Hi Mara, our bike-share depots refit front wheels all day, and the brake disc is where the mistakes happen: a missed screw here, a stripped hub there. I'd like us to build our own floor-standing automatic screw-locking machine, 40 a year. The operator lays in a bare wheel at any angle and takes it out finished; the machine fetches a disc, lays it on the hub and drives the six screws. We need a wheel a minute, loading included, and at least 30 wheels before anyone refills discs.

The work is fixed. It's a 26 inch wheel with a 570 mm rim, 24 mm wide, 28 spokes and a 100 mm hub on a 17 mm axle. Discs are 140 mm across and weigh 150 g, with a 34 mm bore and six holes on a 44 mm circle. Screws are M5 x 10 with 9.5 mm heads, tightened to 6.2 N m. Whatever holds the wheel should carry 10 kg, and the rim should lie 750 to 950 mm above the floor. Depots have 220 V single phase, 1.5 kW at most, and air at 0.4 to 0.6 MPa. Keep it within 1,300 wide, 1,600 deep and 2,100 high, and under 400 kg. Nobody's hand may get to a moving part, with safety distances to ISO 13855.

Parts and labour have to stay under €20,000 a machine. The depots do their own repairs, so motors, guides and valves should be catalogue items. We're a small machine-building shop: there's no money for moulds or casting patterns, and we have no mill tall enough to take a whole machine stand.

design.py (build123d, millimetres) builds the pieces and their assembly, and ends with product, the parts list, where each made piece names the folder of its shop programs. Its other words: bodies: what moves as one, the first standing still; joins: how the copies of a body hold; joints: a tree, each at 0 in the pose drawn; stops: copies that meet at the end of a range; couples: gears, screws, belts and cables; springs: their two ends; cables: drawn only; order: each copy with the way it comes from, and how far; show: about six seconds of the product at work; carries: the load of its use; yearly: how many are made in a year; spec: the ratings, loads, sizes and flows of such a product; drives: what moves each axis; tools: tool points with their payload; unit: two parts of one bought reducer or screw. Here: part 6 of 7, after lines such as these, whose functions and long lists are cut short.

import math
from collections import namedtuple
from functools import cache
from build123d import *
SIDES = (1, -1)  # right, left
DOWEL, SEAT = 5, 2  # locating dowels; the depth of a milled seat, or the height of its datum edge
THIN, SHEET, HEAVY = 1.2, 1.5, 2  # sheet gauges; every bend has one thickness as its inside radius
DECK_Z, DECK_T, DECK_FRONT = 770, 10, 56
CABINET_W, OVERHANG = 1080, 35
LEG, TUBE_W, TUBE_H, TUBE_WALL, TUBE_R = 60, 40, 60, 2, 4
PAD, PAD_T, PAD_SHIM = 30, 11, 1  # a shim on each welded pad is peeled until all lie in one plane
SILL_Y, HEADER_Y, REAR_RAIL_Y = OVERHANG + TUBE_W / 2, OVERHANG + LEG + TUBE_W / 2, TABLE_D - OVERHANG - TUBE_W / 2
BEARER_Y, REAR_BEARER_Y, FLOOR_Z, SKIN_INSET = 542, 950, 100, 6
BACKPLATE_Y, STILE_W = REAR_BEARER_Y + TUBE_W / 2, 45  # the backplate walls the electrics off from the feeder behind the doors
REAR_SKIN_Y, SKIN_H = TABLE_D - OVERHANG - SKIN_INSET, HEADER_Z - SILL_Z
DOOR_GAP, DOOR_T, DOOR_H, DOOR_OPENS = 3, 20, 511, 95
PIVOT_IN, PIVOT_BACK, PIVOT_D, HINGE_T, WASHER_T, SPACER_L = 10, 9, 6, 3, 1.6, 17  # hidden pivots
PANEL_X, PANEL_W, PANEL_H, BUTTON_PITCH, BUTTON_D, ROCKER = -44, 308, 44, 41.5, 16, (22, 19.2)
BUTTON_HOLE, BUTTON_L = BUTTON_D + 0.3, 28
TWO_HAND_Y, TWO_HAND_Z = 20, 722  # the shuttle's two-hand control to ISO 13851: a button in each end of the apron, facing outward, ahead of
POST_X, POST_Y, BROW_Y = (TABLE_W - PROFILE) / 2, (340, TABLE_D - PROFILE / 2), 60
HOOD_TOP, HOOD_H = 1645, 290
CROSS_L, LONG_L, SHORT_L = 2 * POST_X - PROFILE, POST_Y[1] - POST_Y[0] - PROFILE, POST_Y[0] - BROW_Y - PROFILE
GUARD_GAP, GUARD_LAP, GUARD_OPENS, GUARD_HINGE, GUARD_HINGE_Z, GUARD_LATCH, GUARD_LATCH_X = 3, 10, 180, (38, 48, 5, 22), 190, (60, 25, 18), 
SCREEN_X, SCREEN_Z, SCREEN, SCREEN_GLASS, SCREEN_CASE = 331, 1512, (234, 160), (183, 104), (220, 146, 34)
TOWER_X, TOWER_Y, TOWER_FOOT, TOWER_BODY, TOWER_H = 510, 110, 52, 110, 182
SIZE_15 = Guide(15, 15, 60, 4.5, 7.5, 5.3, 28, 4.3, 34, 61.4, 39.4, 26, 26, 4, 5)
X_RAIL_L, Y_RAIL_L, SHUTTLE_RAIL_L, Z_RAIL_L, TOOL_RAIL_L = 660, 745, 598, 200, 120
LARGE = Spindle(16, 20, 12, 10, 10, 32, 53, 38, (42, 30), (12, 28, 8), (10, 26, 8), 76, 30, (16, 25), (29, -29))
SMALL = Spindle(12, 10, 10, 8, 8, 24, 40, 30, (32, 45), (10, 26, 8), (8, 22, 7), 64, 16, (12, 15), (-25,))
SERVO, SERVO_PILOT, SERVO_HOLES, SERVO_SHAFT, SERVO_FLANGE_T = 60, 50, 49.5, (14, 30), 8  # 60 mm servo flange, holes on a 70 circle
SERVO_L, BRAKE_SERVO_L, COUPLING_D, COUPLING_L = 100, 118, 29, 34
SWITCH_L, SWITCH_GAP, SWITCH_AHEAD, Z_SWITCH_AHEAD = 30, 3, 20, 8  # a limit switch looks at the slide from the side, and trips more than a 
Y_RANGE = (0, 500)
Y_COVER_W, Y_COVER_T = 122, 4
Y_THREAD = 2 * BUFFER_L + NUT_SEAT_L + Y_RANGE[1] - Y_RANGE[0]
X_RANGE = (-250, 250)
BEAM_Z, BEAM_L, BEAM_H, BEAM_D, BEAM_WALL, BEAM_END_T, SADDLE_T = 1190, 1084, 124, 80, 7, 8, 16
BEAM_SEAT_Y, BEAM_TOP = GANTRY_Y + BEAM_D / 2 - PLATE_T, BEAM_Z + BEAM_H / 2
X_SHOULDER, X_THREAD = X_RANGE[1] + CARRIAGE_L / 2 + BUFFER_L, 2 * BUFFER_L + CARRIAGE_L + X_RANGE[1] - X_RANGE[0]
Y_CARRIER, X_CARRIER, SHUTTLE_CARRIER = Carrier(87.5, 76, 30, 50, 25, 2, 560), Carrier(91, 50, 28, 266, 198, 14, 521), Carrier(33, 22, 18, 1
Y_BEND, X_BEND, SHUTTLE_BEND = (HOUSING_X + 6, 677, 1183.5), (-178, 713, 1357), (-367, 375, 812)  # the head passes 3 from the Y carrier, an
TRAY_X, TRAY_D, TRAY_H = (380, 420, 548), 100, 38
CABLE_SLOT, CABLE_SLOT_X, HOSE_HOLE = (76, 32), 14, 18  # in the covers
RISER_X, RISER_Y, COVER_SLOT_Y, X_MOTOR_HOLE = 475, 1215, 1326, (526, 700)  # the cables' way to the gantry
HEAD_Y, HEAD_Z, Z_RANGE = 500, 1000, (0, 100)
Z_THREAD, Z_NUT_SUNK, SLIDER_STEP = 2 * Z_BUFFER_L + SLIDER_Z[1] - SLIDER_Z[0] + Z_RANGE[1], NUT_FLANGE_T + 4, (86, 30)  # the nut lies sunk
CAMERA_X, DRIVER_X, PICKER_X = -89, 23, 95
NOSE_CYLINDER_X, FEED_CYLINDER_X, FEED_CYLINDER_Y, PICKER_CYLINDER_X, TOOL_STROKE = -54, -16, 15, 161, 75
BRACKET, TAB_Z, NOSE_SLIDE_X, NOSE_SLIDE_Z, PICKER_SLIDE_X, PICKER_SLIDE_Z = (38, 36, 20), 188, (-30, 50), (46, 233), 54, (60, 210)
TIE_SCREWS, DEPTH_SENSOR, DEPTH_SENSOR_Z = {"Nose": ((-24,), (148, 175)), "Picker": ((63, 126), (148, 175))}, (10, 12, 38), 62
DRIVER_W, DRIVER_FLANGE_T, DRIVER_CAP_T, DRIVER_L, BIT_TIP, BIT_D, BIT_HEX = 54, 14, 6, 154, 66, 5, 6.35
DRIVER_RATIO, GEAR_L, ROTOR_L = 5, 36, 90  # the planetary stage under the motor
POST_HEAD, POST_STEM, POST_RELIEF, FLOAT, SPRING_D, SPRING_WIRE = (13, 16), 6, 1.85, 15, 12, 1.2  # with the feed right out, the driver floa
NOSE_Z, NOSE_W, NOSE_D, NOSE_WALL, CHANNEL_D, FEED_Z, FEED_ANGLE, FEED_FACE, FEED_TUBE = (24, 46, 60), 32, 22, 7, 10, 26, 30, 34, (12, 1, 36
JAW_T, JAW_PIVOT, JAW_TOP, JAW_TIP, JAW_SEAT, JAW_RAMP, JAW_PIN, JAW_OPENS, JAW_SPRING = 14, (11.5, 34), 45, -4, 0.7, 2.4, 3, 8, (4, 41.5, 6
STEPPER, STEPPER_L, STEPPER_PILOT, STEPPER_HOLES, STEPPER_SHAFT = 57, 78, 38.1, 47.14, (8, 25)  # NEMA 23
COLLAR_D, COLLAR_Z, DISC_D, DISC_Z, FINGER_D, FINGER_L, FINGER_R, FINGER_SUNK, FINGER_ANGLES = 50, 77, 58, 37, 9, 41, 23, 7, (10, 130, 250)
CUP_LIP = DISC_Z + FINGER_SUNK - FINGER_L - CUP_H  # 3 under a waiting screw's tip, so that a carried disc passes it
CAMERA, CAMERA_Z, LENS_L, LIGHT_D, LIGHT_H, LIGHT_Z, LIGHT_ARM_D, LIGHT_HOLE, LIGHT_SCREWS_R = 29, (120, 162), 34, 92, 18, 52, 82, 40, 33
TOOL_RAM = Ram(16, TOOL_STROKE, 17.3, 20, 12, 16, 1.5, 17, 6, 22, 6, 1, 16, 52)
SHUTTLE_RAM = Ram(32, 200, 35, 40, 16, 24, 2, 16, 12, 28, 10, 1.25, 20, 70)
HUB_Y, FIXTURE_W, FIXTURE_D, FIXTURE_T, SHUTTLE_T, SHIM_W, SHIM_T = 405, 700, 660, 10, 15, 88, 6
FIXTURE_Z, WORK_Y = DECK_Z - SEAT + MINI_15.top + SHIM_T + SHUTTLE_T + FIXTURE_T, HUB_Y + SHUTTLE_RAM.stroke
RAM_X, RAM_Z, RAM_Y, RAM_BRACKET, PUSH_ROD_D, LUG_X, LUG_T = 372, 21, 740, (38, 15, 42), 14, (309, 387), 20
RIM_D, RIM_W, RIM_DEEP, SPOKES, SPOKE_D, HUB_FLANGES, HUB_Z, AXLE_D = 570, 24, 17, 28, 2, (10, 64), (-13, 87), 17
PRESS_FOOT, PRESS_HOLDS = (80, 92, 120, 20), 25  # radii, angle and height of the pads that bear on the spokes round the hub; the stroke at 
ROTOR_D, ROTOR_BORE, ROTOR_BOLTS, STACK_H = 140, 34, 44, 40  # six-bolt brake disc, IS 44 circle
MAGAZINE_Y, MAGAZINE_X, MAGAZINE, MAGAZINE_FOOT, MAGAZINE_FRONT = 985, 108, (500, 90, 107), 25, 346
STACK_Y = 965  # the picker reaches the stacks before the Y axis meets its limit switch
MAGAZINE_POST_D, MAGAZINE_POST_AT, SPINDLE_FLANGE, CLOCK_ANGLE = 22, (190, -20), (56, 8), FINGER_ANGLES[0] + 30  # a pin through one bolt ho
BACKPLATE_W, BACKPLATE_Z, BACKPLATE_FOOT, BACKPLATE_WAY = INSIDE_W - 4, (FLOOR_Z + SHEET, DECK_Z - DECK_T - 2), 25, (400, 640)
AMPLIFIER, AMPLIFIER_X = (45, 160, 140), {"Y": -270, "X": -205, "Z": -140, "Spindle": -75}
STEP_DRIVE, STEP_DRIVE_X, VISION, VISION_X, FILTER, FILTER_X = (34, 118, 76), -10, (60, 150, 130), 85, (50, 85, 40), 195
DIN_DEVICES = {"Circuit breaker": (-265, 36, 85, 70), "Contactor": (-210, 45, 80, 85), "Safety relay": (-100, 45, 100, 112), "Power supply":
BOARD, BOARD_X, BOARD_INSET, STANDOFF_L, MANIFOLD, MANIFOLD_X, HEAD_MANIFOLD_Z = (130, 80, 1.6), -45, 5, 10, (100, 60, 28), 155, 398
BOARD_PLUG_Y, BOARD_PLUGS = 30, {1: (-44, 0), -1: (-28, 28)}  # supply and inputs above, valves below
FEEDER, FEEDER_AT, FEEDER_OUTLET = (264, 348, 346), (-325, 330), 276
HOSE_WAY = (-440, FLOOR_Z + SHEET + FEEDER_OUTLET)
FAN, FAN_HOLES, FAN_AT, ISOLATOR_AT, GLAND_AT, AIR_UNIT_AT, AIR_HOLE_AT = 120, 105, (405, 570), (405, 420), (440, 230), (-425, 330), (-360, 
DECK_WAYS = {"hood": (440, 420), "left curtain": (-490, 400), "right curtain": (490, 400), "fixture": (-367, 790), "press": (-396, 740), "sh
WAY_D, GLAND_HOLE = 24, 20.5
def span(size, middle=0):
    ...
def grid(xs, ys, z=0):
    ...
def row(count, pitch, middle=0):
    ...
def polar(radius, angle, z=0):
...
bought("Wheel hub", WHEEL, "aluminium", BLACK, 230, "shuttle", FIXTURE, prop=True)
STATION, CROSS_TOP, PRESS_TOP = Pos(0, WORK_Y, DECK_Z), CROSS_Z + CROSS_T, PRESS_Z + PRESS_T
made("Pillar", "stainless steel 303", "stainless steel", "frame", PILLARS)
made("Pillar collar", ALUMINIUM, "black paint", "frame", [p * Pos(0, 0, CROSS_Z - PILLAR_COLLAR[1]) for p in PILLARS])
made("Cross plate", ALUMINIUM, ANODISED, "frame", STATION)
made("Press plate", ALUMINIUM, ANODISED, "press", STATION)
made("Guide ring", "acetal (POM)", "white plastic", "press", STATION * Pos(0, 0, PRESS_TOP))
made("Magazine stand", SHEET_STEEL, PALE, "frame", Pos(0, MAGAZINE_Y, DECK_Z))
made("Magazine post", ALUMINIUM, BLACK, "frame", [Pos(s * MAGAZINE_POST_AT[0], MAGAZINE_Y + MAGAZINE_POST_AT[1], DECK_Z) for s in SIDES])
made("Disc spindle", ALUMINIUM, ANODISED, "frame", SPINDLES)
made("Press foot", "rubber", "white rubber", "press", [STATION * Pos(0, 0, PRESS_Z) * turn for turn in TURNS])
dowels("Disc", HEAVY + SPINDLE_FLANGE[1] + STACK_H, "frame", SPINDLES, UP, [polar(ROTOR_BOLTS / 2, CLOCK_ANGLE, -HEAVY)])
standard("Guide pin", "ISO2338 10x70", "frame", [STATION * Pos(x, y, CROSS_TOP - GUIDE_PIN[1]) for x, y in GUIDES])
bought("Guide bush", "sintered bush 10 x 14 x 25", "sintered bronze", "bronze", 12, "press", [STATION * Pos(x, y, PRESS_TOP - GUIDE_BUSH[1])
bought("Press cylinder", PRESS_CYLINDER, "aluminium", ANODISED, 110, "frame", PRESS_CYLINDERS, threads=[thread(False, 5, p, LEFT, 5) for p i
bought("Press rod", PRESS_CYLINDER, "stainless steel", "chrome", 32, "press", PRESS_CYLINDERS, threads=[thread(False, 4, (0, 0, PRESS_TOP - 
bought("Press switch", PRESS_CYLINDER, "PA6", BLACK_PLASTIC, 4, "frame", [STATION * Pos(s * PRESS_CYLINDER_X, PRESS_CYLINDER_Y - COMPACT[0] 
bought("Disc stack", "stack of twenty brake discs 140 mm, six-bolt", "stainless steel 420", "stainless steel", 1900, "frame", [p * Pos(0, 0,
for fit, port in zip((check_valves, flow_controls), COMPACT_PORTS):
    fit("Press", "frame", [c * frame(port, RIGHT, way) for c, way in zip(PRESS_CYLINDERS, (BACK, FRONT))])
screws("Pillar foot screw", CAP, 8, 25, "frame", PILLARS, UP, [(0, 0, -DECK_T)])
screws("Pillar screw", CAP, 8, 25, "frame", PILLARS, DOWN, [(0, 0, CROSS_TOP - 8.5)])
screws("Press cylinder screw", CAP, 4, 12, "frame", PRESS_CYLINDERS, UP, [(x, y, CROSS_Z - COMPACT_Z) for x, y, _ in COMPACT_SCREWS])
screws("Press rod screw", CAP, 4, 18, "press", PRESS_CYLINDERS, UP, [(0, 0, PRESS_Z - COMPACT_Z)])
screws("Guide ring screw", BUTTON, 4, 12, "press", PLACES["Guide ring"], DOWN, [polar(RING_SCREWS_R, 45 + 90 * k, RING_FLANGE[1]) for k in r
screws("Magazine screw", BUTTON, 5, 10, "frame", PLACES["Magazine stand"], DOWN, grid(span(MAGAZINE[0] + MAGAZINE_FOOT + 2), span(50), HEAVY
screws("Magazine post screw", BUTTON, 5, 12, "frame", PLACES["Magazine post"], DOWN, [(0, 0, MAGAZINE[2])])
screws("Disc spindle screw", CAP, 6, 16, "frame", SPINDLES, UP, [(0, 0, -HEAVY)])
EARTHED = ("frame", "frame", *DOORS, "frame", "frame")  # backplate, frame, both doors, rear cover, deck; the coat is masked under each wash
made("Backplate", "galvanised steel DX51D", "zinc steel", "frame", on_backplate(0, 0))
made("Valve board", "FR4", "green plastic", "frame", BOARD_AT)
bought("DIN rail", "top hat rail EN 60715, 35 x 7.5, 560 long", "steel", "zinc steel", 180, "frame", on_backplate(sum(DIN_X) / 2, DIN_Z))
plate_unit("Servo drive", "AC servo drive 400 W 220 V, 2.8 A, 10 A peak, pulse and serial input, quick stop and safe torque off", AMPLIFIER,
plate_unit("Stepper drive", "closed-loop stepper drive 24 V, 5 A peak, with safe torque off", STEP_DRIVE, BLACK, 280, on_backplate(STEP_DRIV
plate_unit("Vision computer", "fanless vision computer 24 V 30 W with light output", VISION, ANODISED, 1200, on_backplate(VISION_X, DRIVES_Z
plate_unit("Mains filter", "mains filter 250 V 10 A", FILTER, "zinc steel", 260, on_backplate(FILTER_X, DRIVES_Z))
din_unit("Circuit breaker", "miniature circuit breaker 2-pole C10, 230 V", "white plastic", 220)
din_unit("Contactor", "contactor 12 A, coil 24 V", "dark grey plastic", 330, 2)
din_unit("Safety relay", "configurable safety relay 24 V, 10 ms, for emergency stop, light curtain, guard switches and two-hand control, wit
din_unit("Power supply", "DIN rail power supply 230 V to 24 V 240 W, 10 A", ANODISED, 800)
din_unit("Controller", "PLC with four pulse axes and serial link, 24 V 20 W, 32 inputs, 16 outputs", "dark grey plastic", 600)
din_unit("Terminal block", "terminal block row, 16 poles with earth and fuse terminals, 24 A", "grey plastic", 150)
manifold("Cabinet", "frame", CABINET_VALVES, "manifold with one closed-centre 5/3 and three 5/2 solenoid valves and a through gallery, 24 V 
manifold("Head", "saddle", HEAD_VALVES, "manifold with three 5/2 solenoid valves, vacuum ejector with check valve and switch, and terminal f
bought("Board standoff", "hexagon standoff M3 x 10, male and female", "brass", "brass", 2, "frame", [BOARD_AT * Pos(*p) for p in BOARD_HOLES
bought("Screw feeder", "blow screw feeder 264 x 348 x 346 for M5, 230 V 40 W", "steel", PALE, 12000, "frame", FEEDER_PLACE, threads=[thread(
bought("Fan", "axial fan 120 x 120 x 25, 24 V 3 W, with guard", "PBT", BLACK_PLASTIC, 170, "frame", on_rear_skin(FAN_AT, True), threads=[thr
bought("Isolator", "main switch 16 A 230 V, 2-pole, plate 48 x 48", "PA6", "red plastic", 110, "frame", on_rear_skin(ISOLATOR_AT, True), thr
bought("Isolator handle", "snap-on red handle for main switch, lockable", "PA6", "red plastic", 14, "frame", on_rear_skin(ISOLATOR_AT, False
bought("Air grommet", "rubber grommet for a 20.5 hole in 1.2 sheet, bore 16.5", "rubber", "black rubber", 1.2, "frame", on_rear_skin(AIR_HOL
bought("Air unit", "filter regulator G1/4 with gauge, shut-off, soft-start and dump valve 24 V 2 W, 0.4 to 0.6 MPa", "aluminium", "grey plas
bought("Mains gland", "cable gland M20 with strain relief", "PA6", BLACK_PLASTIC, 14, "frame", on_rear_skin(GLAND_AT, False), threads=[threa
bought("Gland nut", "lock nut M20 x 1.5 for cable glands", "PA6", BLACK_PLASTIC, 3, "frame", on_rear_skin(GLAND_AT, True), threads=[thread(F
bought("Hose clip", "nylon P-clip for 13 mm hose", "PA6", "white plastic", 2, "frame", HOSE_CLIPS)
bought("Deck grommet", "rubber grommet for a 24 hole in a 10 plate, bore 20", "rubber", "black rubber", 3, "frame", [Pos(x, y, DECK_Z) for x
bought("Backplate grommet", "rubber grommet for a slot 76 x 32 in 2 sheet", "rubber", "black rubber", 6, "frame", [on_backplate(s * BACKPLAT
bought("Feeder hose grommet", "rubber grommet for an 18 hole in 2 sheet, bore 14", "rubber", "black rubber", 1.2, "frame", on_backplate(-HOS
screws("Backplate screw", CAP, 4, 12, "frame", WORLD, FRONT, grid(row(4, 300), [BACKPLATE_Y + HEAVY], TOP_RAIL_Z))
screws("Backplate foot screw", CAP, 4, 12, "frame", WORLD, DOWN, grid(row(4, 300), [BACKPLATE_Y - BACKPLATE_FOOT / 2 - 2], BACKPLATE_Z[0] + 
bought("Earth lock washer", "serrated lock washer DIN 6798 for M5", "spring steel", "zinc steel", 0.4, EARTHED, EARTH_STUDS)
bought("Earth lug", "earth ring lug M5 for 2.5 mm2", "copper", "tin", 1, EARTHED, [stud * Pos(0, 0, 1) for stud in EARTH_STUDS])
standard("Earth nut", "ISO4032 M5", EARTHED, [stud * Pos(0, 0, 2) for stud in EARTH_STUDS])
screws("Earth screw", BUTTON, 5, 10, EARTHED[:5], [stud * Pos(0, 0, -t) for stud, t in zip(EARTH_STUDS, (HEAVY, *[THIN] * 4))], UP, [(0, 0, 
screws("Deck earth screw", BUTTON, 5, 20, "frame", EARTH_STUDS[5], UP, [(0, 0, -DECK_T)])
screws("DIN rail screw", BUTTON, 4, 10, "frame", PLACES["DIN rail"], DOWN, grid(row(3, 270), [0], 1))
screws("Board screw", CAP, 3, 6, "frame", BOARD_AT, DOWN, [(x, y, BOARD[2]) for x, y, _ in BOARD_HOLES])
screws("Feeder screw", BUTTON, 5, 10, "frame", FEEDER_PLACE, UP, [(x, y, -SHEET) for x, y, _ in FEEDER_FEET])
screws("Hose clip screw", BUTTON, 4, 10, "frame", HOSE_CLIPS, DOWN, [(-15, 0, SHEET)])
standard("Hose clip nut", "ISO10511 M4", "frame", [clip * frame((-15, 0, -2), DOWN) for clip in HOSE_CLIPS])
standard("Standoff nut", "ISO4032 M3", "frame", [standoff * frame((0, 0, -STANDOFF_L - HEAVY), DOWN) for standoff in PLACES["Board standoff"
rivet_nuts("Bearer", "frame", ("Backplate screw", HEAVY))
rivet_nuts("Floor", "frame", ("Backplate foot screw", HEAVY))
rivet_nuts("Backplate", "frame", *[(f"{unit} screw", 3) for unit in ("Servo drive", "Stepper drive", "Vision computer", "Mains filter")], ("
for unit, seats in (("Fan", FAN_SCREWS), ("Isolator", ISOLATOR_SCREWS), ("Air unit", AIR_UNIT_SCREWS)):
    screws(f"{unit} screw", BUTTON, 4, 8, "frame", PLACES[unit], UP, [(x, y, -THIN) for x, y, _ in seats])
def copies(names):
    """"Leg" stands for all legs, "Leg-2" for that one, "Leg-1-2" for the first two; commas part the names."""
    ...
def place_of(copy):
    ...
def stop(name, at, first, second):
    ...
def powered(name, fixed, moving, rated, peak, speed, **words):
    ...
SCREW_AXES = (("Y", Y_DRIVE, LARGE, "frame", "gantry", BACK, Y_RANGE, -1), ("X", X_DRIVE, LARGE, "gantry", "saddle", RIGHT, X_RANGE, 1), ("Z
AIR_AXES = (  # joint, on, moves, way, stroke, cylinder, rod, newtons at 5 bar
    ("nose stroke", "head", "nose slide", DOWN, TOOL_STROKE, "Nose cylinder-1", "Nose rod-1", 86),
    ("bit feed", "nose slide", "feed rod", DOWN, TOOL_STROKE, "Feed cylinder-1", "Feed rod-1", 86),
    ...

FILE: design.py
STOPS = (
    [stop("Y", Y_RANGE[0], "Nut bracket-1", "Y buffer-1"), stop("Y", Y_RANGE[1], "Nut bracket-1", "Y buffer-3"), stop("X", X_RANGE[0], "Saddle-1", "X buffer-3"), stop("X", X_RANGE[1], "Saddle-1", "X buffer-1"),
     stop("Z", Z_RANGE[0], "Z slider-1", "Z buffer-1"), stop("Z", Z_RANGE[1], "Z slider-1", "Z buffer-2"),
     stop("driver float", 0, "Driver mount-1", "Post nut-1"), stop("driver float", FLOAT, "Driver mount-1", "Spring post-1")]
    + [stop(name, at, rod, cylinder) for name, _, _, _, stroke, cylinder, rod, _ in AIR_AXES for at in ((0,) if name in PUSHER_BODIES else (0, stroke))]
    + [stop(name, PUSHER_GRIP, f"Pusher pad-{k}", "Wheel rim-1") for k, name in enumerate(PUSHER_BODIES, 1)]
    + [stop(jaw, at, f"Jaw-{k}", "Nose-1") for k, jaw in enumerate(JAWS, 1) for at in (0, JAW_OPENS)]
    + [s for k, guard in enumerate(GUARDS, 1) for s in (stop(guard, 0, f"Rear guard-{k}", "Cross bar-1"), stop(guard, GUARD_OPENS, f"Guard hinge-{2 * k}", f"Post hinge-{2 * k}"))]
    + [s for k, door in enumerate(DOORS, 1) for s in (stop(door, 0, f"Door-{k}", f"Door catch-{k}"), stop(door, DOOR_OPENS, f"Door stay-{k}", f"Door stop-{k}"))])
DRIVES = (
    [powered(a, f"{a} motor case-1", f"{a} motor rotor-1", 360, 1080, 50 * size.lead, brake=a == "Z") for a, _, size, *_ in SCREW_AXES]  # 3000 rpm, 90 % efficient
    + [powered(name, cylinder, rod, newtons, round(1.2 * newtons), 300) for name, _, _, _, _, cylinder, rod, newtons in AIR_AXES]
    + [powered("spindle", "Screwdriver body-1", "Screwdriver rotor-1", 2.9, 8.1, 18000 // DRIVER_RATIO),  # 0.64 and 1.8 N m at the motor, 90 % efficient
       powered("picker turn", "Picker motor case-1", "Picker motor rotor-1", 1.2, 2, 720)])
SPRINGS = (
    [{"copy": "Feed spring-1", "from": ["driver", list((FEED_AT * Pos(0, 0, SPRING_Z)).position)], "to": ["feed rod", list((FEED_AT * Pos(0, 0, TAB_Z)).position)]}]
    + [{"copy": f"Jaw spring-{k}", "from": ["nose slide", list((NOSE_AT * Pos(s * JAW_SPRING[2], 0, JAW_SPRING[1])).position)], "to": [jaw, list((NOSE_AT * Pos(s * JAW_SPRING[3], 0, JAW_SPRING[1])).position)]}
       for k, (jaw, s) in enumerate(zip(JAWS, SIDES), 1)])

# The pushers and the press's feet hold the wheel, the guide ring comes down round the hub, and the driver starts each screw at 400 rpm and tightens it to 6.2 N m.
AT_HUB, BOLT_R, DISC_TOP, STACK_TOP = WORK_Y - HEAD_Y, ROTOR_BOLTS / 2, FIXTURE_Z + HUB_FLANGES[1] + 10, DECK_Z + MAGAZINE[2] + SPINDLE_FLANGE[1] + STACK_H
PICK, LAY, NOSE_DOWN, HEAD_PASSES = HEAD_Z + CUP_LIP - STACK_TOP, HEAD_Z + CUP_LIP - TOOL_STROKE - DISC_TOP, HEAD_Z + JAW_TIP - TOOL_STROKE - DISC_TOP - 2, 3.5

SCREW_HOME = HEAD_Z + BIT_TIP - TOOL_STROKE - NOSE_DOWN - DISC_TOP - 1
SHOW = [
    {"move": {"right pusher": PUSHER_GRIP, "left pusher": PUSHER_GRIP}, "seconds": 0.3},
    {"move": {"shuttle": SHUTTLE_RAM.stroke, "Y": AT_HUB, "X": -CAMERA_X}, "seconds": 0.8, "light": True},
    {"move": {"press": PRESS_HOLDS, "X": MAGAZINE_X - PICKER_X}, "seconds": 0.3},
    {"move": {"Y": STACK_Y - HEAD_Y}, "seconds": 0.7},
    {"move": {"X": MAGAZINE_X - CAMERA_X}, "seconds": 0.3},
    {"move": {"X": MAGAZINE_X - PICKER_X}, "seconds": 0.3},
    {"move": {"picker stroke": PICK}, "seconds": 0.3},
    {"move": {"picker stroke": 0}, "seconds": 0.3},
    {"move": {"Y": AT_HUB, "X": -PICKER_X, "picker turn": 60}, "seconds": 0.7},
    {"move": {"picker stroke": TOOL_STROKE, "Z": LAY}, "seconds": 0.4},
    {"move": {"picker stroke": 0, "Z": 0}, "seconds": 0.3},
    *[step for turn, s in enumerate(SIDES, 1) for step in (
        {"move": {"X": s * BOLT_R - DRIVER_X}, "seconds": 0.3},
        {"move": {"nose stroke": TOOL_STROKE, "Z": NOSE_DOWN}, "seconds": 0.3},
        {"move": {"bit feed": SCREW_HOME, "spindle": 1440 * turn, "right jaw": HEAD_PASSES, "left jaw": HEAD_PASSES}, "seconds": 0.6, "steady": True},
        {"move": {"bit feed": 0, "nose stroke": 0, "Z": 0, "right jaw": 0, "left jaw": 0}, "seconds": 0.3})],
    {"move": {"press": 0, "X": 0, "picker turn": 0}, "seconds": 0.3},
    {"move": {"shuttle": 0, "Y": 0}, "seconds": 0.8},
    {"move": {"right pusher": 0, "left pusher": 0}, "seconds": 0.3}]


# ---------------------------------------------------------------- Cables and tubes

CORD, WIRE, EARTH, TUBE, HOSE = "black rubber", "grey plastic", "#7fb32a plastic", BLACK_PLASTIC, "#e9e8e2 plastic"
LOOM_Y, TRUNK_X, TRUNK_Z, LOOP_Z = 1160, 310, 610, 1520  # the planes that the cables keep to
CABLES = []


def cable(d, finish, *legs, radius=None):
    """A cable along straight runs with round corners. Each leg is a body and corners on it; a fourth figure is that corner's radius."""
    corners = [(body, Vector(*tuple(p)[:3]), (*p, radius or 5 * d)[3]) for body, points in legs for p in points]
    runs = [b[1] - a[1] for a, b in zip(corners, corners[1:])]
    ways, through = [run.normalized() for run in runs], []
    room = [run.length * (0.9 if k in (0, len(runs) - 1) else 0.5) for k, run in enumerate(runs)]
    for k, (body, at, bend) in enumerate(corners):
        before, after = ways[max(k - 1, 0)], ways[min(k, len(ways) - 1)]
        back = min(bend * math.tan(math.radians(before.get_angle(after)) / 2), *room[max(k - 1, 0):k + 1])
        for point, way in ((at - before * back, before), (at + after * back, after)):
            if not through or (point - Vector(through[-1][1])).length > 1:
                through.append([body, [round(c, 1) for c in point], [round(c, 3) for c in way]])
    CABLES.append({"d": d, "finish": finish, "through": through})


def spot(copy, *local):
    return tuple((place_of(copies(copy)[0]) * Pos(*local)).position)


def terminal(copy, row_, pole=0):
    """A terminal of a unit on the backplate, and the corner in front of it: row 1 is the upper one."""
    name = copy.split("-")[0]
    if name in DIN_DEVICES:
        _, width, height, depth = DIN_DEVICES[name]
        x, y, z = spot(copy, row(max(int(width / 12), 2), 10)[pole], row_ * 0.38 * height, 0.7 * depth - 2)
    elif name == "Valve board":
        x, y, z = spot(copy, BOARD_PLUGS[row_][pole], row_ * BOARD_PLUG_Y, BOARD[2])
    elif name == "Cabinet valves":
        x, y, z = spot(copy, [*row(4, 17), *span(MANIFOLD[0] - 14)][pole], row_ * 20, MANIFOLD[2] if pole < 4 else 12)  # four valves, then the gallery's ends
    else:
        _, height, depth = {"Servo drive": AMPLIFIER, "Stepper drive": STEP_DRIVE, "Vision computer": VISION, "Mains filter": FILTER}[name]
        x, y, z = spot(copy, 5 * pole, row_ * height / 3.3, depth + 10)
    return [(x, y, z), (x, LOOM_Y + len(CABLES) % 4 * 8, z)]


def wire(d, finish, first, second):
    cable(d, finish, ("frame", terminal(*first) + terminal(*second)[::-1]))


def to_rear(end, z, side=1):
    """From a terminal to a strip of the rear skin."""
    return terminal(*end) + [(side * TRUNK_X, LOOM_Y + 40, z)]


def to_front(end, side):
    """From a terminal through one of the backplate's ways."""
    x, z = side * BACKPLATE_WAY[0] + 9 * (len(CABLES) % 7 - 3), BACKPLATE_WAY[1] + 9 * (len(CABLES) // 7 % 3 - 1)
    return terminal(*end) + [(x, LOOM_Y, z), (x, BACKPLATE_Y - 90, z)]


def to_feeder(end, z):
    x, y, z = spot("Screw feeder-1", FEEDER[0] / 2, 20, z)
    return to_front(end, -1) + [(x + 70, BEARER_Y + 60, z), (x + 70, y, z), (x, y, z)]


def to_deck(end, way, dx=0, dy=0):
    """From a terminal to a grommet, and up to just under the deck."""
    x, y = DECK_WAYS[way][0] + dx, DECK_WAYS[way][1] + dy
    return (to_front(end, math.copysign(1, x)) if y < BACKPLATE_Y else terminal(*end) + [(x, LOOM_Y, TRUNK_Z)]) + [(x, y, TRUNK_Z), (x, y, DECK_Z - 20)]


def to_riser(end, u, v):
    return terminal(*end) + [(TRUNK_X + v, LOOM_Y, TRUNK_Z + u), (RISER_X + v, RISER_Y - u, TRUNK_Z + u), (RISER_X + v, RISER_Y - u, DECK_Z + 70 - u)]


def to_gantry(end, u, v):
    """Up the right housing and through the Y carrier, in lane u across and v deep."""
    (_, y, z), r, x = Y_BEND, Y_CARRIER.radius - v, Y_BEND[0] - 10 + u
    return (("frame", to_riser(end, u, v) + [(x + 8, COVER_SLOT_Y + v, DECK_Z + 130), (x + 8, COVER_SLOT_Y + v, z - r + 14), (x, y + Y_CARRIER.fixed, z - r)]),
            ("gantry", [(x, y + Y_CARRIER.lower, z - r), (x, y - r, z - r, r), (x, y - r, z + r, r), (x, y + 58 + 0.6 * u, z + r)]))


def to_saddle(end, u, v):
    (x, y, z), r = X_BEND, X_CARRIER.radius - v
    return (*to_gantry(end, u, v), ("gantry", [(x + X_CARRIER.fixed + 35, y + u, z - r)]),
            ("saddle", [(x + X_CARRIER.lower, y + u, z - r), (x - r, y + u, z - r, r), (x - r, y + u, z + r, r), (x + X_CARRIER.upper + 60 + u, y + u, z + r)]))


def socket(copy):
    """The last two corners of a tube that ends in a flow control."""
    return [spot(copy, 40, 0, 8), spot(copy, 10, 0, 8)]


def pilot(copy, tee):
    """A check valve's pilot tube, to a tee in the tube of the cylinder's other port."""
    x, y, z = spot(copy, 0, 0, 48)
    return [spot(copy, 0, 0, 21), (x, y, z), (x, y, max(tee[2] - 15, z + 28)), tee]


def head_port(side, k):
    """A port at the side of the head's manifold, and the way from it round the Z cover."""
    x, y, z = spot("Head valves-1", -side * MANIFOLD[0] / 2, 24 - 8 * k, 6)
    return [(x, y, z), (x + side * (22 + 3 * k), y, z), (x + side * (22 + 3 * k), HEAD_Y + 80, LOOP_Z - 10 * k)]


# Mains
INLET = [spot("Mains gland-1", 0, 0, z) for z in (90, -85)]
cable(9, CORD, ("frame", INLET + [spot("Isolator-1", 0, -90, 85), spot("Isolator-1", 0, -90, 28), spot("Isolator-1", 0, -24, 28)]))
cable(8, CORD, ("frame", to_rear(("Circuit breaker-1", 1), ISOLATOR_AT[1]) + [spot("Isolator-1", 0, 0, 100), spot("Isolator-1", 0, 0, 55)]))
cable(4, EARTH, ("frame", to_rear(("Terminal block-1", -1, 5), GLAND_AT[1] - 30) + INLET[:0:-1] + [spot("Mains gland-1", 0, 0, -9)]))
for k, body in enumerate(EARTHED, 1):  # the wires of doors and cover hang in a loop
    end, lug = ("Terminal block-1", -1, 4), [spot(f"Earth lug-{k}", 0, y, z) for y, z in ((50, 90), (50, 2.5), (16, 2.5))]
    lead = to_front(end, math.copysign(1, lug[0][0])) + [(lug[0][0], 200, lug[0][2] - 80)] if body in DOORS else terminal(*end)
    cable(4, EARTH, ("frame", lead), (body, lug))
wire(8, CORD, ("Circuit breaker-1", -1), ("Mains filter-1", 1))
wire(8, CORD, ("Mains filter-1", -1), ("Contactor-1", 1))
wire(6, CORD, ("Mains filter-1", 0), ("Power supply-1", 1))
wire(8, CORD, ("Contactor-1", -1, 0), ("Contactor-2", 1, 0))
cable(6, CORD, ("frame", to_feeder(("Mains filter-1", 0, 1), 200)))
for k in range(1, 5):
    wire(6, CORD, ("Contactor-2", -1, k % 2), (f"Servo drive-{k}", -1, -1))
    wire(5, WIRE, ("Controller-1", 1, k), (f"Servo drive-{k}", 1))
    wire(4, WIRE, ("Safety relay-1", 1, 2), (f"Servo drive-{k}", 1, 1))  # quick stop, safe torque off

# 24 V and signals
wire(5, WIRE, ("Power supply-1", -1), ("Terminal block-1", 1))
for k, user in enumerate((("Controller-1", -1, 0), ("Safety relay-1", 1, 0), ("Stepper drive-1", -1), ("Vision computer-1", -1), ("Valve board-1", 1, 0)), 1):
    wire(5, WIRE, ("Terminal block-1", 1, k), user)
wire(4, WIRE, ("Safety relay-1", 1, 2), ("Stepper drive-1", 1, 1))  # safe torque off; the drive keeps its count
for k, user in enumerate((("Stepper drive-1", 1), ("Vision computer-1", 1), ("Valve board-1", 1, 1), ("Safety relay-1", 1, 1)), 5):
    wire(5, WIRE, ("Controller-1", 1, k), user)
for k in (1, 2):
    wire(4, WIRE, ("Safety relay-1", -1, k - 1), (f"Contactor-{k}", 1, 1))
wire(6, WIRE, ("Valve board-1", -1, 1), ("Cabinet valves-1", 0, 0))
wire(4, WIRE, ("Safety relay-1", -1, 2), ("Cabinet valves-1", 0, 3))  # both coils of the shuttle's valve
cable(4, WIRE, ("frame", to_rear(("Terminal block-1", -1, 0), FAN_AT[1]) + [spot("Fan-1", -FAN / 2 - 25, 0, 12), spot("Fan-1", -FAN / 2, 0, 12)]))
for k, (button, back) in enumerate([(f"Push button-{n}", BUTTON_L) for n in range(1, 6)] + [("Power switch-1", 20), ("Emergency stop-1", 34)], 1):
    x, y, z = spot(button, 0, 0, -85)
    end = ("Safety relay-1", -1, 1) if button == "Emergency stop-1" else ("Controller-1", -1, k)
    cable(4, WIRE, ("frame", to_front(end, 1) + [(x, y + 120, TRUNK_Z), (x, y, TRUNK_Z), (x, y, z), spot(button, 0, 0, -back)]))
for k, way in enumerate(("right curtain", "left curtain"), 1):
    x, y, z = spot(f"Light curtain-{k}", 0, 0, -18)
    cable(5, CORD, ("frame", to_deck(("Safety relay-1", -1, k - 1), way) + [(*DECK_WAYS[way], DECK_Z + 50), (x, y, z - 45), (x, y, z)]), radius=60)
(x, y), (right, left) = DECK_WAYS["guards"], [[spot(f"Guard switch-{k}", s * GUARD_LATCH[0] / 2, -10, -9) for s in SIDES] for k in (1, 2)]
cable(5, CORD, ("frame", to_deck(("Safety relay-1", -1, 1), "guards") + [(x, y, DECK_Z + 50), (x, right[0][1], DECK_Z + 50), (POST_X - 28, right[0][1], DECK_Z + 50), (POST_X - 28, *right[0][1:]), right[0]]))
cable(5, CORD, ("frame", [right[1], left[0]]))
for k, tail in enumerate(([(SCREEN_X, 160, LOOP_Z), spot("Touchscreen-1", 0, 0, -SCREEN_CASE[2])], [(TOWER_X, TOWER_Y, LOOP_Z), spot("Tower base-1", 0, 0, 0)])):
    x, y = POST_X - 28 - 8 * k, POST_Y[0] + 26
    cable(6, CORD, ("frame", to_deck(("Controller-1", 1, 9 + k), "hood", 8 * k - 4) + [(DECK_WAYS["hood"][0] + 8 * k - 4, DECK_WAYS["hood"][1], DECK_Z + 25), (x, y, DECK_Z + 25), (x, y, LOOP_Z)] + tail))

# Y and X motors and switches
for k, plug in enumerate(motor_plugs(SERVO_L)):
    x, y, z = spot("Y motor case-1", *plug)
    cable(7 - k, CORD, ("frame", to_riser(("Servo drive-1", k - 1, 1), 35 + 10 * k, 0) + [(x, y, z - 90 - 10 * k), (x, y, z)]))
    x, _, z = spot("X motor case-1", *motor_plugs(SERVO_L, angled=True)[k])
    hx, hy = X_MOTOR_HOLE[0] + 8 * k - 1, X_MOTOR_HOLE[1]
    cable(7 - k, CORD, *to_gantry(("Servo drive-2", k - 1, 1), 25, 10 * k - 5), ("gantry", [(hx, hy + 50, BEAM_TOP + 60), (hx, hy, BEAM_TOP + 60), (hx, hy, z, 3 * (7 - k)), (x, hy, z)]))
    x, y, z = spot(f"Y limit switch-{k + 1}", 0, 0, 2 - SWITCH_L)
    cable(3, CORD, ("frame", to_riser(("Controller-1", -1, 7 + k), -30 - 8 * k, 0) + [(x - 7, RISER_Y + 30 + 8 * k, DECK_Z + 110), (x - 7, y, z - 90 + 10 * k), (x - 2, y, z - 30), (x - 2, y, z - 4)]))
    x, y, z = spot(f"X limit switch-{k + 1}", 0, 0, -SWITCH_L)
    cable(3, CORD, *to_gantry(("Controller-1", -1, 9 + k), 35, 10 * k - 5), ("gantry", [(TRAY_X[0] - 15, y - 4, BEAM_TOP + 14 + 4 * k), (TRAY_X[0] - 50, y + 16, BEAM_TOP - 15 + 4 * k), (x + 30, y + 16, z + 20), (x, y + 16, z), (x, y, z)]))

# Head
LANES = row(5, 8.4)  # side by side in the X carrier, two deep
for k, plug in enumerate(motor_plugs(BRAKE_SERVO_L, angled=True)):
    x, y, z = spot("Z motor case-1", *plug)
    cable(7 - k, CORD, *to_saddle(("Servo drive-3", k - 1, 1), LANES[0], 10 * k - 5), ("saddle", [(60, y + 60, LOOP_Z + 30), (x, y, LOOP_Z + 30), (x, y, z)]))
    (x, y, z), port = spot(f"Z limit switch-{k + 1}", 0, 0, -SWITCH_L), head_port(1, k)[:2]
    down = [(port[1][0], y - 20, port[1][2] - 60), (port[1][0], y - 20, z + 25)] * k  # beside the Z cover, past the beam
    cable(3, CORD, ("saddle", port + down + [(port[1][0], y + 14, z + 20 - 20 * k), (x, y + 14, z), (x, y, z)]))
for d, source, lane, body, end in ((8, ("Servo drive-4", -1, 1), (LANES[1], -5), "driver", spot("Screwdriver cap-1", 0, 0, DRIVER_CAP_T + 30)),
                                  (6, ("Stepper drive-1", 0), (LANES[1], 5), "picker slide", spot("Picker motor case-1", 0, STEPPER / 2 + 5, -STEPPER_L)),
                                  (6, ("Vision computer-1", 0, -1), (LANES[2], -5), "head", spot("Camera plug-1", 0, 0, 30))):
    cable(d, CORD, *to_saddle(source, *lane), ("saddle", [(110, HEAD_Y + 170, LOOP_Z + 70, 80)]), (body, [(*end[:2], LOOP_Z + 70, 80), end]))
x, y, z = spot("Ring light-1", *polar(LIGHT_D / 2 + 16, 135, -LIGHT_H / 2))
cable(4, CORD, *to_saddle(("Vision computer-1", 0, 1), LANES[2], 5), ("saddle", [(110, HEAD_Y + 180, LOOP_Z + 60, 80)]),
      ("head", [(CAMERA_X - 8, y - 14, LOOP_Z + 60, 80), (CAMERA_X - 8, y - 14, z + 160), (x, y, z + 90), (x, y, z), spot("Ring light-1", *polar(LIGHT_D / 2, 135, -LIGHT_H / 2))]))
for d, source, u, v in ((5, ("Valve board-1", -1, 0), 3, -5), (7, ("Controller-1", -1, 11), 3, 5), (8, ("Cabinet valves-1", 1, 4), 4, 5)):  # valves, 5 cores; sensors, 14 cores; air
    x, y, z = spot("Head valves-1", 17 * u - 76.5, 2 * v, MANIFOLD[2])
    bow = x + 110 - 2 * v
    cable(d, CORD, *to_saddle(source, LANES[u], v), ("saddle", [(bow, y + 45, X_BEND[2] + X_CARRIER.radius - v), (bow, y + 65, z - 25), (x, y + 65, z), (x, y, z)]))
for tool, side, body, first in (("Nose", -1, "head", 0), ("Feed", -1, "nose slide", 3), ("Picker", 1, "head", 2)):
    for k, fitting in enumerate(("check valve", "flow control")):
        out, end = socket(f"{tool} {fitting}-1")
        rise = [(out[0], out[1], LOOP_Z)] if k else [(out[0] - 6, out[1] - 20, LOOP_Z), (out[0] - 6, out[1] - 20, out[2] + 50)]
        cable(4, TUBE, ("saddle", head_port(side, first + k)), (body, rise + [out, end]), radius=50)
    cable(4, TUBE, (body, pilot(f"{tool} check valve-1", out)))
    x, y, z = spot(f"{tool} cylinder-1", 0, -TOOL_RAM.tube / 2 - 1, -TOOL_RAM.cap - 22)
    cable(2.5, CORD, ("saddle", head_port(side, first + 2)), (body, [(x, y + 4, LOOP_Z - 20), (x, y + 4, z + 20), (x, y, z + 9)]), radius=50)
x, y, z = spot("Depth sensor-1", 1, -DEPTH_SENSOR[1] / 3, DEPTH_SENSOR[2])
cable(3, CORD, ("saddle", head_port(1, -0.6)), ("nose slide", [(x, y, LOOP_Z - 40, 50), (x, y, z)]))
x, y, z = spot("Picker home switch-1", 0, 0, -SWITCH_L)
cable(3, CORD, ("saddle", head_port(1, 6.4)), ("picker slide", [(x + 38, y, LOOP_Z - 50, 50), (x + 38, y, z + 35), (x, y, z + 35), (x, y, z)]))
for k, (x, y) in enumerate(((47, 4), (-42, 20), (-22, -42)), 1):
    lane = (PICKER_X + x, HEAD_Y + y)
    cable(4, TUBE, ("saddle", head_port(1, 4 + k / 2)), ("picker slide", [(*lane, LOOP_Z - 30, 60), (*lane, HEAD_Z + COLLAR_Z + 40)]),
          ("picker", [(*lane, HEAD_Z + COLLAR_Z - 4), spot(f"Vacuum fitting-{k}", 0, 0, 25), spot(f"Vacuum fitting-{k}", 0, 0, 6)]))

# Air to the cabinet's valves, the feeder, the shuttle, the press and the pushers
AIR_IN = [(AIR_HOLE_AT[0], y, AIR_HOLE_AT[1]) for y in (REAR_SKIN_Y - 90, REAR_SKIN_Y + 40)]
cable(8, TUBE, ("frame", to_rear(("Cabinet valves-1", -1, 5), AIR_HOLE_AT[1], -1) + [(x + 3, y, z) for x, y, z in AIR_IN] + [spot("Air unit-1", x, 0, 22) for x in (-68, -27)]))
cable(4, WIRE, ("frame", to_rear(("Safety relay-1", -1, 1), AIR_HOLE_AT[1] + 20, -1) + [(x - 4, y, z) for x, y, z in AIR_IN] + [spot("Air unit-1", x, 12, 34) for x in (-60, -27)]))  # dump valve
cable(4, WIRE, ("frame", to_feeder(("Controller-1", 1, 11), 240)))  # screw passed, hopper low
for k in (0, 1):
    cable(6, TUBE, ("frame", to_feeder(("Cabinet valves-1", 2 * k - 1, 0), 100 + 30 * k)))  # separate, blow
    (x, y), (sx, sy, sz) = DECK_WAYS["press"], spot(f"Press switch-{k + 1}", -SIDES[k] * 11, -1.5, 0)
    beside_it = sx - SIDES[k] * 12
    cable(2.5, CORD, ("frame", to_deck(("Controller-1", -1, 11), "press", 14 * k - 7) + [(x + 14 * k - 7, y, DECK_Z + CROSS_TOP + 10), (beside_it, y, DECK_Z + CROSS_TOP + 10), (beside_it, sy, sz), (sx, sy, sz)]))  # press is up
    cable(4, TUBE, ("frame", pilot(f"Press check valve-{k + 1}", socket(f"Press flow control-{k + 1}")[0])))
    out, end = socket(f"Shuttle flow control-{k + 1}")
    x, y = DECK_WAYS["shuttle"][0] + 6 - 12 * k, DECK_WAYS["shuttle"][1]
    cable(4, TUBE, ("frame", to_deck(("Cabinet valves-1", 2 * k - 1, 3), "shuttle", 6 - 12 * k) + [(x, y, out[2])] + ([] if k else [(x + 6, out[1] + 40, out[2])]) + [out, end]))
cable(3, CORD, ("frame", to_deck(("Controller-1", -1, 11), "shuttle", 0, -6) + [(RAM_X, DECK_WAYS["shuttle"][1] - 6, DECK_Z + 12), (RAM_X + 20, RAM_Y + 280, DECK_Z + 4), (RAM_X + 20, RAM_Y + 240, DECK_Z + 2.5), spot("Shuttle cylinder-1", 3, -SHUTTLE_RAM.tube / 2 - 0.9, -230)]))
for k, (dx, dy, _) in enumerate(grid(span(6), span(6))):
    out, end = socket(f"Press {('check valve', 'flow control')[k % 2]}-{k // 2 + 1}")
    x, y = DECK_WAYS["press"][0] + dx, DECK_WAYS["press"][1] + dy
    cable(4, TUBE, ("frame", to_deck(("Cabinet valves-1", 2 * (k % 2) - 1, 1), "press", dx, dy) + [(x, y, DECK_Z + CROSS_TOP + 5), (out[0], y, DECK_Z + CROSS_TOP + 5), out, end]))
    out, end = socket(f"Pusher flow control-{k + 1}")
    (x, y, z), r, flat = SHUTTLE_BEND, SHUTTLE_CARRIER.radius - dy, FIXTURE_Z + 3
    if k < 2:
        cross = [(out[0] - 20, HUB_Y + 60 + 5 * k, flat), out]
    elif k == 2:
        cross = [(end[0] + 19, HUB_Y + 50, end[2]), (end[0] + 19, *end[1:])]
    else:
        cross = [(-190, HUB_Y + 55, flat), (-190, HUB_Y - 47, flat), (out[0] + 8, HUB_Y - 47, flat), out]
    cable(4, TUBE, ("frame", to_deck(("Cabinet valves-1", 2 * (k % 2) - 1, 2), "fixture", dx, dy) + [(x + dx, DECK_WAYS["fixture"][1] + dy, z - r)]),
          ("shuttle", [(x + dx, y + SHUTTLE_CARRIER.lower, z - r), (x + dx, y - r, z - r, r), (x + dx, y - r, z + r, r), (x + dx, y + 140, z + r), (-300, y + 140, flat + 6), (-240, HUB_Y + 60 + 5 * k, flat)] + cross + [end]))

# The feeder blows each screw through this hose, 13 x 11, to the jaws.
HOSE_BOW_X = -370  # it bows out inside the hood, which leaves it slack over the head's whole range
OUTLET, CLIPS = spot("Screw feeder-1", 0, FEEDER[1] / 2 + 20, FEEDER_OUTLET), [spot(f"Hose clip-{k}", 0, 0, -8.5) for k in (2, 1)]
cable(13, HOSE, ("frame", [OUTLET, (OUTLET[0], OUTLET[1] + 100, OUTLET[2]), *[(HOSE_WAY[0], BACKPLATE_Y + y, HOSE_WAY[1]) for y in (-120, 40)], (*DECK_WAYS["hose"], OUTLET[2]), (*DECK_WAYS["hose"], CLIPS[0][2]),
                           (CLIPS[0][0], CLIPS[0][1] - 110, CLIPS[0][2]), (CLIPS[1][0], CLIPS[1][1] + 110, CLIPS[1][2])]), ("frame", [(CLIPS[1][0], HEAD_Y + 140, CLIPS[1][2]), (HOSE_BOW_X, HEAD_Y, CLIPS[1][2])]),
      ("nose slide", [(HOSE_BOW_X, HEAD_Y - 62, LOOP_Z - 40), (CLIPS[1][0], HEAD_Y - 62, LOOP_Z - 100), (CLIPS[1][0], HEAD_Y - 62, HEAD_Z + 270), spot("Feed tube-1", 0, 0, FEED_TUBE[2] + 50), spot("Feed tube-1", 0, 0, FEED_TUBE[2] - 12)]), radius=140)

# Two-hand control: each button has its own cable to the safety relay, along the apron past the leg, then down between door and header.
DROP_X, DROP_Y = 340, (OVERHANG + DOOR_T + HEADER_Y - TUBE_W / 2) / 2
for k, (button, s) in enumerate(zip(copies("Push button-6-7"), SIDES), 1):
    drop = [(s * DROP_X, y, z) for y, z in ((BEARER_Y, TRUNK_Z), (DROP_Y, TRUNK_Z), (DROP_Y, TWO_HAND_Z), (TWO_HAND_Y, TWO_HAND_Z))]
    cable(4, WIRE, ("frame", to_front(("Safety relay-1", -1, k), s) + drop + [spot(button, 0, 0, -BUTTON_L)]))

def screwed(name):
    return [place * make_screw(*SCREWS[name]) for place in COPIES[name]]


if __name__ == "__main__":
    assembly = Compound(children=[
        *[place * make_leg() for place in PLACES["Leg"]],  # Leg
        *[place * make_side_rail() for place in PLACES["Side rail"]],  # Side rail
        PLACES["Sill"][0] * make_sill(),  # Sill-1
        *[place * make_rear_rail() for place in PLACES["Rear rail"]],  # Rear rail
        PLACES["Header"][0] * make_header(),  # Header-1
        *[place * make_deck_bearer() for place in PLACES["Deck bearer"]],  # Deck bearer
        PLACES["Floor bearer"][0] * make_floor_bearer(),  # Floor bearer-1
        *[place * make_deck_pad() for place in PLACES["Deck pad"]],  # Deck pad
        *[place * make_foot_plate() for place in PLACES["Foot plate"]],  # Foot plate
        PLACES["Floor"][0] * make_floor(),  # Floor-1
        *[place * make_side_skin() for place in PLACES["Side skin"]],  # Side skin
        PLACES["Rear skin"][0] * make_rear_skin(),  # Rear skin-1
        *[place * make_stile() for place in PLACES["Stile"]],  # Stile
        PLACES["Rear cover"][0] * make_rear_cover(),  # Rear cover-1
        *[place * make_ring(9, 28, PAD_SHIM) for place in PLACES["Deck shim"]],  # Deck shim
        *screwed("Rear cover screw"),  # Rear cover screw
        *[place * make_levelling_foot() for place in PLACES["Levelling foot"]],  # Levelling foot
        *[place * make_nut(16, 24, 14.8) for place in PLACES["Foot nut"]],  # Foot nut
        *[place * make_door() for place in PLACES["Door"]],  # Door
        *[place * make_door_stay() for place in PLACES["Door stay"]],  # Door stay
        *[place * make_door_stop() for place in PLACES["Door stop"]],  # Door stop
        *[place * make_lower_hinge_plate() for place in PLACES["Lower hinge plate"]],  # Lower hinge plate
        *[place * make_upper_hinge_plate() for place in PLACES["Upper hinge plate"]],  # Upper hinge plate
        *[place * make_dowel(PIVOT_D, 12) for place in PLACES["Lower pivot"]],  # Lower pivot
        *[place * make_dowel(PIVOT_D, 30) for place in PLACES["Upper pivot"]],  # Upper pivot
        *[place * make_ring(6.4, 12, WASHER_T) for place in PLACES["Pivot washer"]],  # Pivot washer
        *[place * make_ring(6.4, 12, SPACER_L) for place in PLACES["Pivot spacer"]],  # Pivot spacer
        *[place * make_door_pull() for place in PLACES["Door pull"]],  # Door pull
        *[place * make_pull_end() for place in PLACES["Pull end"]],  # Pull end
        *[place * make_door_catch() for place in PLACES["Door catch"]],  # Door catch
        *screwed("Lower hinge screw"),  # Lower hinge screw
        *screwed("Upper hinge screw"),  # Upper hinge screw
        *screwed("Catch screw"),  # Catch screw
        PLACES["Deck"][0] * make_deck(),  # Deck-1
        PLACES["Apron"][0] * make_apron(),  # Apron-1
        *[place * make_side_skirt() for place in PLACES["Side skirt"]],  # Side skirt
        PLACES["Rear skirt"][0] * make_rear_skirt(),  # Rear skirt-1
        PLACES["Button plate"][0] * make_button_plate(),  # Button plate-1
        *[place * make_push_button() for place in PLACES["Push button"]],  # Push button
        PLACES["Emergency stop"][0] * make_emergency_stop(),  # Emergency stop-1
        PLACES["Stop guard"][0] * make_stop_guard(),  # Stop guard-1
        *[place * make_nut(BUTTON_D, 19, 3) for place in PLACES["Panel nut"]],  # Panel nut
        PLACES["Power switch"][0] * make_power_switch(),  # Power switch-1
        *screwed("Deck screw"),  # Deck screw
        *screwed("Apron screw"),  # Apron screw
        *screwed("Button plate screw"),  # Button plate screw
        *[place * make_post() for place in PLACES["Post"]],  # Post
        *[place * make_brow_post() for place in PLACES["Brow post"]],  # Brow post
        *[place * make_cross_bar() for place in PLACES["Cross bar"]],  # Cross bar
        *[place * make_long_bar() for place in PLACES["Long bar"]],  # Long bar
        *[place * make_short_bar() for place in PLACES["Short bar"]],  # Short bar
        PLACES["Front panel"][0] * make_front_panel(),  # Front panel-1
        PLACES["Rear panel"][0] * make_rear_panel(),  # Rear panel-1
        *[place * make_long_panel() for place in PLACES["Long panel"]],  # Long panel
        *[place * make_short_panel() for place in PLACES["Short panel"]],  # Short panel
        PLACES["Soffit"][0] * make_soffit(),  # Soffit-1
        *[place * make_side_guard() for place in PLACES["Side guard"]],  # Side guard
        *[place * make_rear_guard() for place in PLACES["Rear guard"]],  # Rear guard
        *[place * make_joining_plate() for place in PLACES["Joining plate"]],  # Joining plate
        PLACES["Roof"][0] * make_roof(),  # Roof-1
        *[place * make_post_hinge() for place in PLACES["Post hinge"]],  # Post hinge
        *[place * make_guard_hinge() for place in PLACES["Guard hinge"]],  # Guard hinge
        *[place * make_guard_knob() for place in PLACES["Guard knob"]],  # Guard knob
        *[place * make_guard_switch() for place in PLACES["Guard switch"]],  # Guard switch
        *[place * make_guard_actuator() for place in PLACES["Guard actuator"]],  # Guard actuator
        *[place * make_strip(HOOD_TOP - HOOD_H - DECK_Z) for place in PLACES["Post strip"]],  # Post strip
        *[place * make_strip(HOOD_H) for place in PLACES["Brow strip"]],  # Brow strip
        *[place * make_strip(CROSS_L) for place in PLACES["Bar strip"]],  # Bar strip
        *[place * make_end_cap() for place in PLACES["End cap"]],  # End cap
        *screwed("Post screw"),  # Post screw
        *screwed("Roof screw"),  # Roof screw
        *screwed("Guard switch screw"),  # Guard switch screw
        *screwed("Guard actuator screw"),  # Guard actuator screw
        *[place * make_lock_nut(5, 8, 4.7) for place in PLACES["Guard hinge nut"]],  # Guard hinge nut
        PLACES["Touchscreen"][0] * make_touchscreen(),  # Touchscreen-1
        PLACES["Screen glass"][0] * make_screen_glass(),  # Screen glass-1
        PLACES["Tower base"][0] * make_tower_base(),  # Tower base-1
        PLACES["Tower lamp"][0] * make_tower_lamp(),  # Tower lamp-1
        *[place * make_light_curtain() for place in PLACES["Light curtain"]],  # Light curtain
        *[place * make_curtain_end() for place in PLACES["Curtain end"]],  # Curtain end
        *screwed("Tower screw"),  # Tower screw
        *[place * make_lock_nut(3, 5.5, 2.4) for place in PLACES["Tower nut"]],  # Tower nut
        *screwed("Curtain screw"),  # Curtain screw
        PLACES["Y ball screw"][0] * make_ball_screw(LARGE, Y_THREAD),  # Y ball screw-1
        PLACES["Y ball nut"][0] * make_ball_nut(LARGE),  # Y ball nut-1
        *[place * make_outer_ring(LARGE.fixed) for place in PLACES["Y bearing outer ring"]],  # Y bearing outer ring
        *[place * make_inner_ring(LARGE.fixed) for place in PLACES["Y bearing inner ring"]],  # Y bearing inner ring
        PLACES["Y lock nut"][0] * make_nut(12, 18, 6),  # Y lock nut-1
        PLACES["Y tail bearing outer ring"][0] * make_outer_ring(LARGE.floating),  # Y tail bearing outer ring-1
        PLACES["Y tail bearing inner ring"][0] * make_inner_ring(LARGE.floating),  # Y tail bearing inner ring-1
        PLACES["Y circlip"][0] * make_circlip(LARGE.tail),  # Y circlip-1
        PLACES["Y coupling"][0] * make_coupling(LARGE.end, SERVO_SHAFT[0]),  # Y coupling-1
        PLACES["Y motor case"][0] * make_servo_case(SERVO_L),  # Y motor case-1
        PLACES["Y motor rotor"][0] * make_servo_rotor(SERVO_L),  # Y motor rotor-1
        *[place * make_buffer(LARGE) for place in PLACES["Y buffer"]],  # Y buffer
        *screwed("Y seat screw"),  # Y seat screw
        PLACES["X ball screw"][0] * make_ball_screw(LARGE, X_THREAD),  # X ball screw-1
        PLACES["X ball nut"][0] * make_ball_nut(LARGE),  # X ball nut-1
        *[place * make_outer_ring(LARGE.fixed) for place in PLACES["X bearing outer ring"]],  # X bearing outer ring
        *[place * make_inner_ring(LARGE.fixed) for place in PLACES["X bearing inner ring"]],  # X bearing inner ring
        PLACES["X lock nut"][0] * make_nut(12, 18, 6),  # X lock nut-1
        PLACES["X tail bearing outer ring"][0] * make_outer_ring(LARGE.floating),  # X tail bearing outer ring-1
        PLACES["X tail bearing inner ring"][0] * make_inner_ring(LARGE.floating),  # X tail bearing inner ring-1
        PLACES["X circlip"][0] * make_circlip(LARGE.tail),  # X circlip-1
        PLACES["X coupling"][0] * make_coupling(LARGE.end, SERVO_SHAFT[0]),  # X coupling-1
        PLACES["X motor case"][0] * make_servo_case(SERVO_L),  # X motor case-1
        PLACES["X motor rotor"][0] * make_servo_rotor(SERVO_L),  # X motor rotor-1
        *[place * make_buffer(LARGE) for place in PLACES["X buffer"]],  # X buffer
        *screwed("X seat screw"),  # X seat screw
        PLACES["Z ball screw"][0] * make_ball_screw(SMALL, Z_THREAD),  # Z ball screw-1
        PLACES["Z ball nut"][0] * make_ball_nut(SMALL),  # Z ball nut-1
        *[place * make_outer_ring(SMALL.fixed) for place in PLACES["Z bearing outer ring"]],  # Z bearing outer ring
        *[place * make_inner_ring(SMALL.fixed) for place in PLACES["Z bearing inner ring"]],  # Z bearing inner ring
        PLACES["Z lock nut"][0] * make_nut(10, 16, 5),  # Z lock nut-1
        PLACES["Z tail bearing outer ring"][0] * make_outer_ring(SMALL.floating),  # Z tail bearing outer ring-1
        PLACES["Z tail bearing inner ring"][0] * make_inner_ring(SMALL.floating),  # Z tail bearing inner ring-1
        PLACES["Z circlip"][0] * make_circlip(SMALL.tail),  # Z circlip-1
        PLACES["Z coupling"][0] * make_coupling(SMALL.end, SERVO_SHAFT[0]),  # Z coupling-1
        PLACES["Z motor case"][0] * make_servo_case(BRAKE_SERVO_L),  # Z motor case-1
        PLACES["Z motor rotor"][0] * make_servo_rotor(BRAKE_SERVO_L),  # Z motor rotor-1
        *[place * make_buffer(SMALL) for place in PLACES["Z buffer"]],  # Z buffer
        *screwed("Z seat screw"),  # Z seat screw
        *[place * make_motor_block() for place in PLACES["Motor block"]],  # Motor block
        *[place * make_tail_block() for place in PLACES["Tail block"]],  # Tail block
        PLACES["Z motor block"][0] * make_z_motor_block(),  # Z motor block-1
        PLACES["Z tail block"][0] * make_z_tail_block(),  # Z tail block-1
        *[place * make_retainer() for place in PLACES["Retainer"]],  # Retainer
        *[place * make_support() for place in PLACES["Support"]],  # Support
        *[place * make_housing_end() for place in PLACES["Housing end"]],  # Housing end
        *[place * make_housing_side() for place in PLACES["Housing side"]],  # Housing side
        PLACES["Right cover"][0] * make_right_cover(),  # Right cover-1
        PLACES["Left cover"][0] * make_left_cover(),  # Left cover-1
        PLACES["Cable grommet"][0] * make_grommet(*CABLE_SLOT, Y_COVER_T),  # Cable grommet-1
        PLACES["Hose grommet"][0] * make_grommet(HOSE_HOLE, HOSE_HOLE, Y_COVER_T),  # Hose grommet-1
        *[place * make_cover_corner() for place in PLACES["Cover corner"]],  # Cover corner
        *[place * make_y_carriage() for place in PLACES["Y carriage"]],  # Y carriage
        PLACES["Nut bracket"][0] * make_nut_bracket(),  # Nut bracket-1
        *[place * make_gantry_leg() for place in PLACES["Gantry leg"]],  # Gantry leg
        *[place * make_rail(SIZE_15, Y_RAIL_L) for place in PLACES["Y rail"]],  # Y rail
        *[place * make_rail_block(SIZE_15) for place in PLACES["Y block"]],  # Y block
        *screwed("Y rail screw"),  # Y rail screw
        *screwed("Y block screw"),  # Y block screw
        PLACES["Y cable carrier"][0] * make_carrier(Y_CARRIER, 2.5),  # Y cable carrier-1
        PLACES["Y carrier run"][0] * make_carrier_run(Y_CARRIER),  # Y carrier run-1
        *screwed("Y carrier screw"),  # Y carrier screw
        *screwed("Support screw"),  # Support screw
        *screwed("Housing foot screw"),  # Housing foot screw
        *screwed("Housing end screw"),  # Housing end screw
        *screwed("Housing side screw"),  # Housing side screw
        *screwed("Y cover screw"),  # Y cover screw
        *screwed("Nut bracket screw"),  # Nut bracket screw
        *screwed("Gantry leg screw"),  # Gantry leg screw
        *[place * make_dowel(DOWEL, DOWELS["Leg"]) for place in PLACES["Leg dowel"]],  # Leg dowel
        PLACES["Beam"][0] * make_beam(),  # Beam-1
        *[place * make_beam_end() for place in PLACES["Beam end"]],  # Beam end
        PLACES["Beam cover"][0] * make_beam_cover(),  # Beam cover-1
        PLACES["Motor cover"][0] * make_motor_cover(),  # Motor cover-1
        PLACES["Saddle"][0] * make_saddle(),  # Saddle-1
        PLACES["Cable tray"][0] * make_cable_tray(),  # Cable tray-1
        PLACES["Beam grommet"][0] * make_grommet(WAY_D, WAY_D, SHEET + BEAM_WALL),  # Beam grommet-1
        *[place * make_rail(SIZE_15, X_RAIL_L) for place in PLACES["X rail"]],  # X rail
        *[place * make_rail_block(SIZE_15) for place in PLACES["X block"]],  # X block
        *screwed("X rail screw"),  # X rail screw
        *screwed("X block screw"),  # X block screw
        PLACES["X cable carrier"][0] * make_carrier(X_CARRIER, 0),  # X cable carrier-1
        PLACES["X carrier run"][0] * make_carrier_run(X_CARRIER),  # X carrier run-1
        *screwed("X carrier screw"),  # X carrier screw
        *screwed("Beam end screw"),  # Beam end screw
        *screwed("Beam cover screw"),  # Beam cover screw
        *screwed("Motor cover screw"),  # Motor cover screw
        *screwed("Tray screw"),  # Tray screw
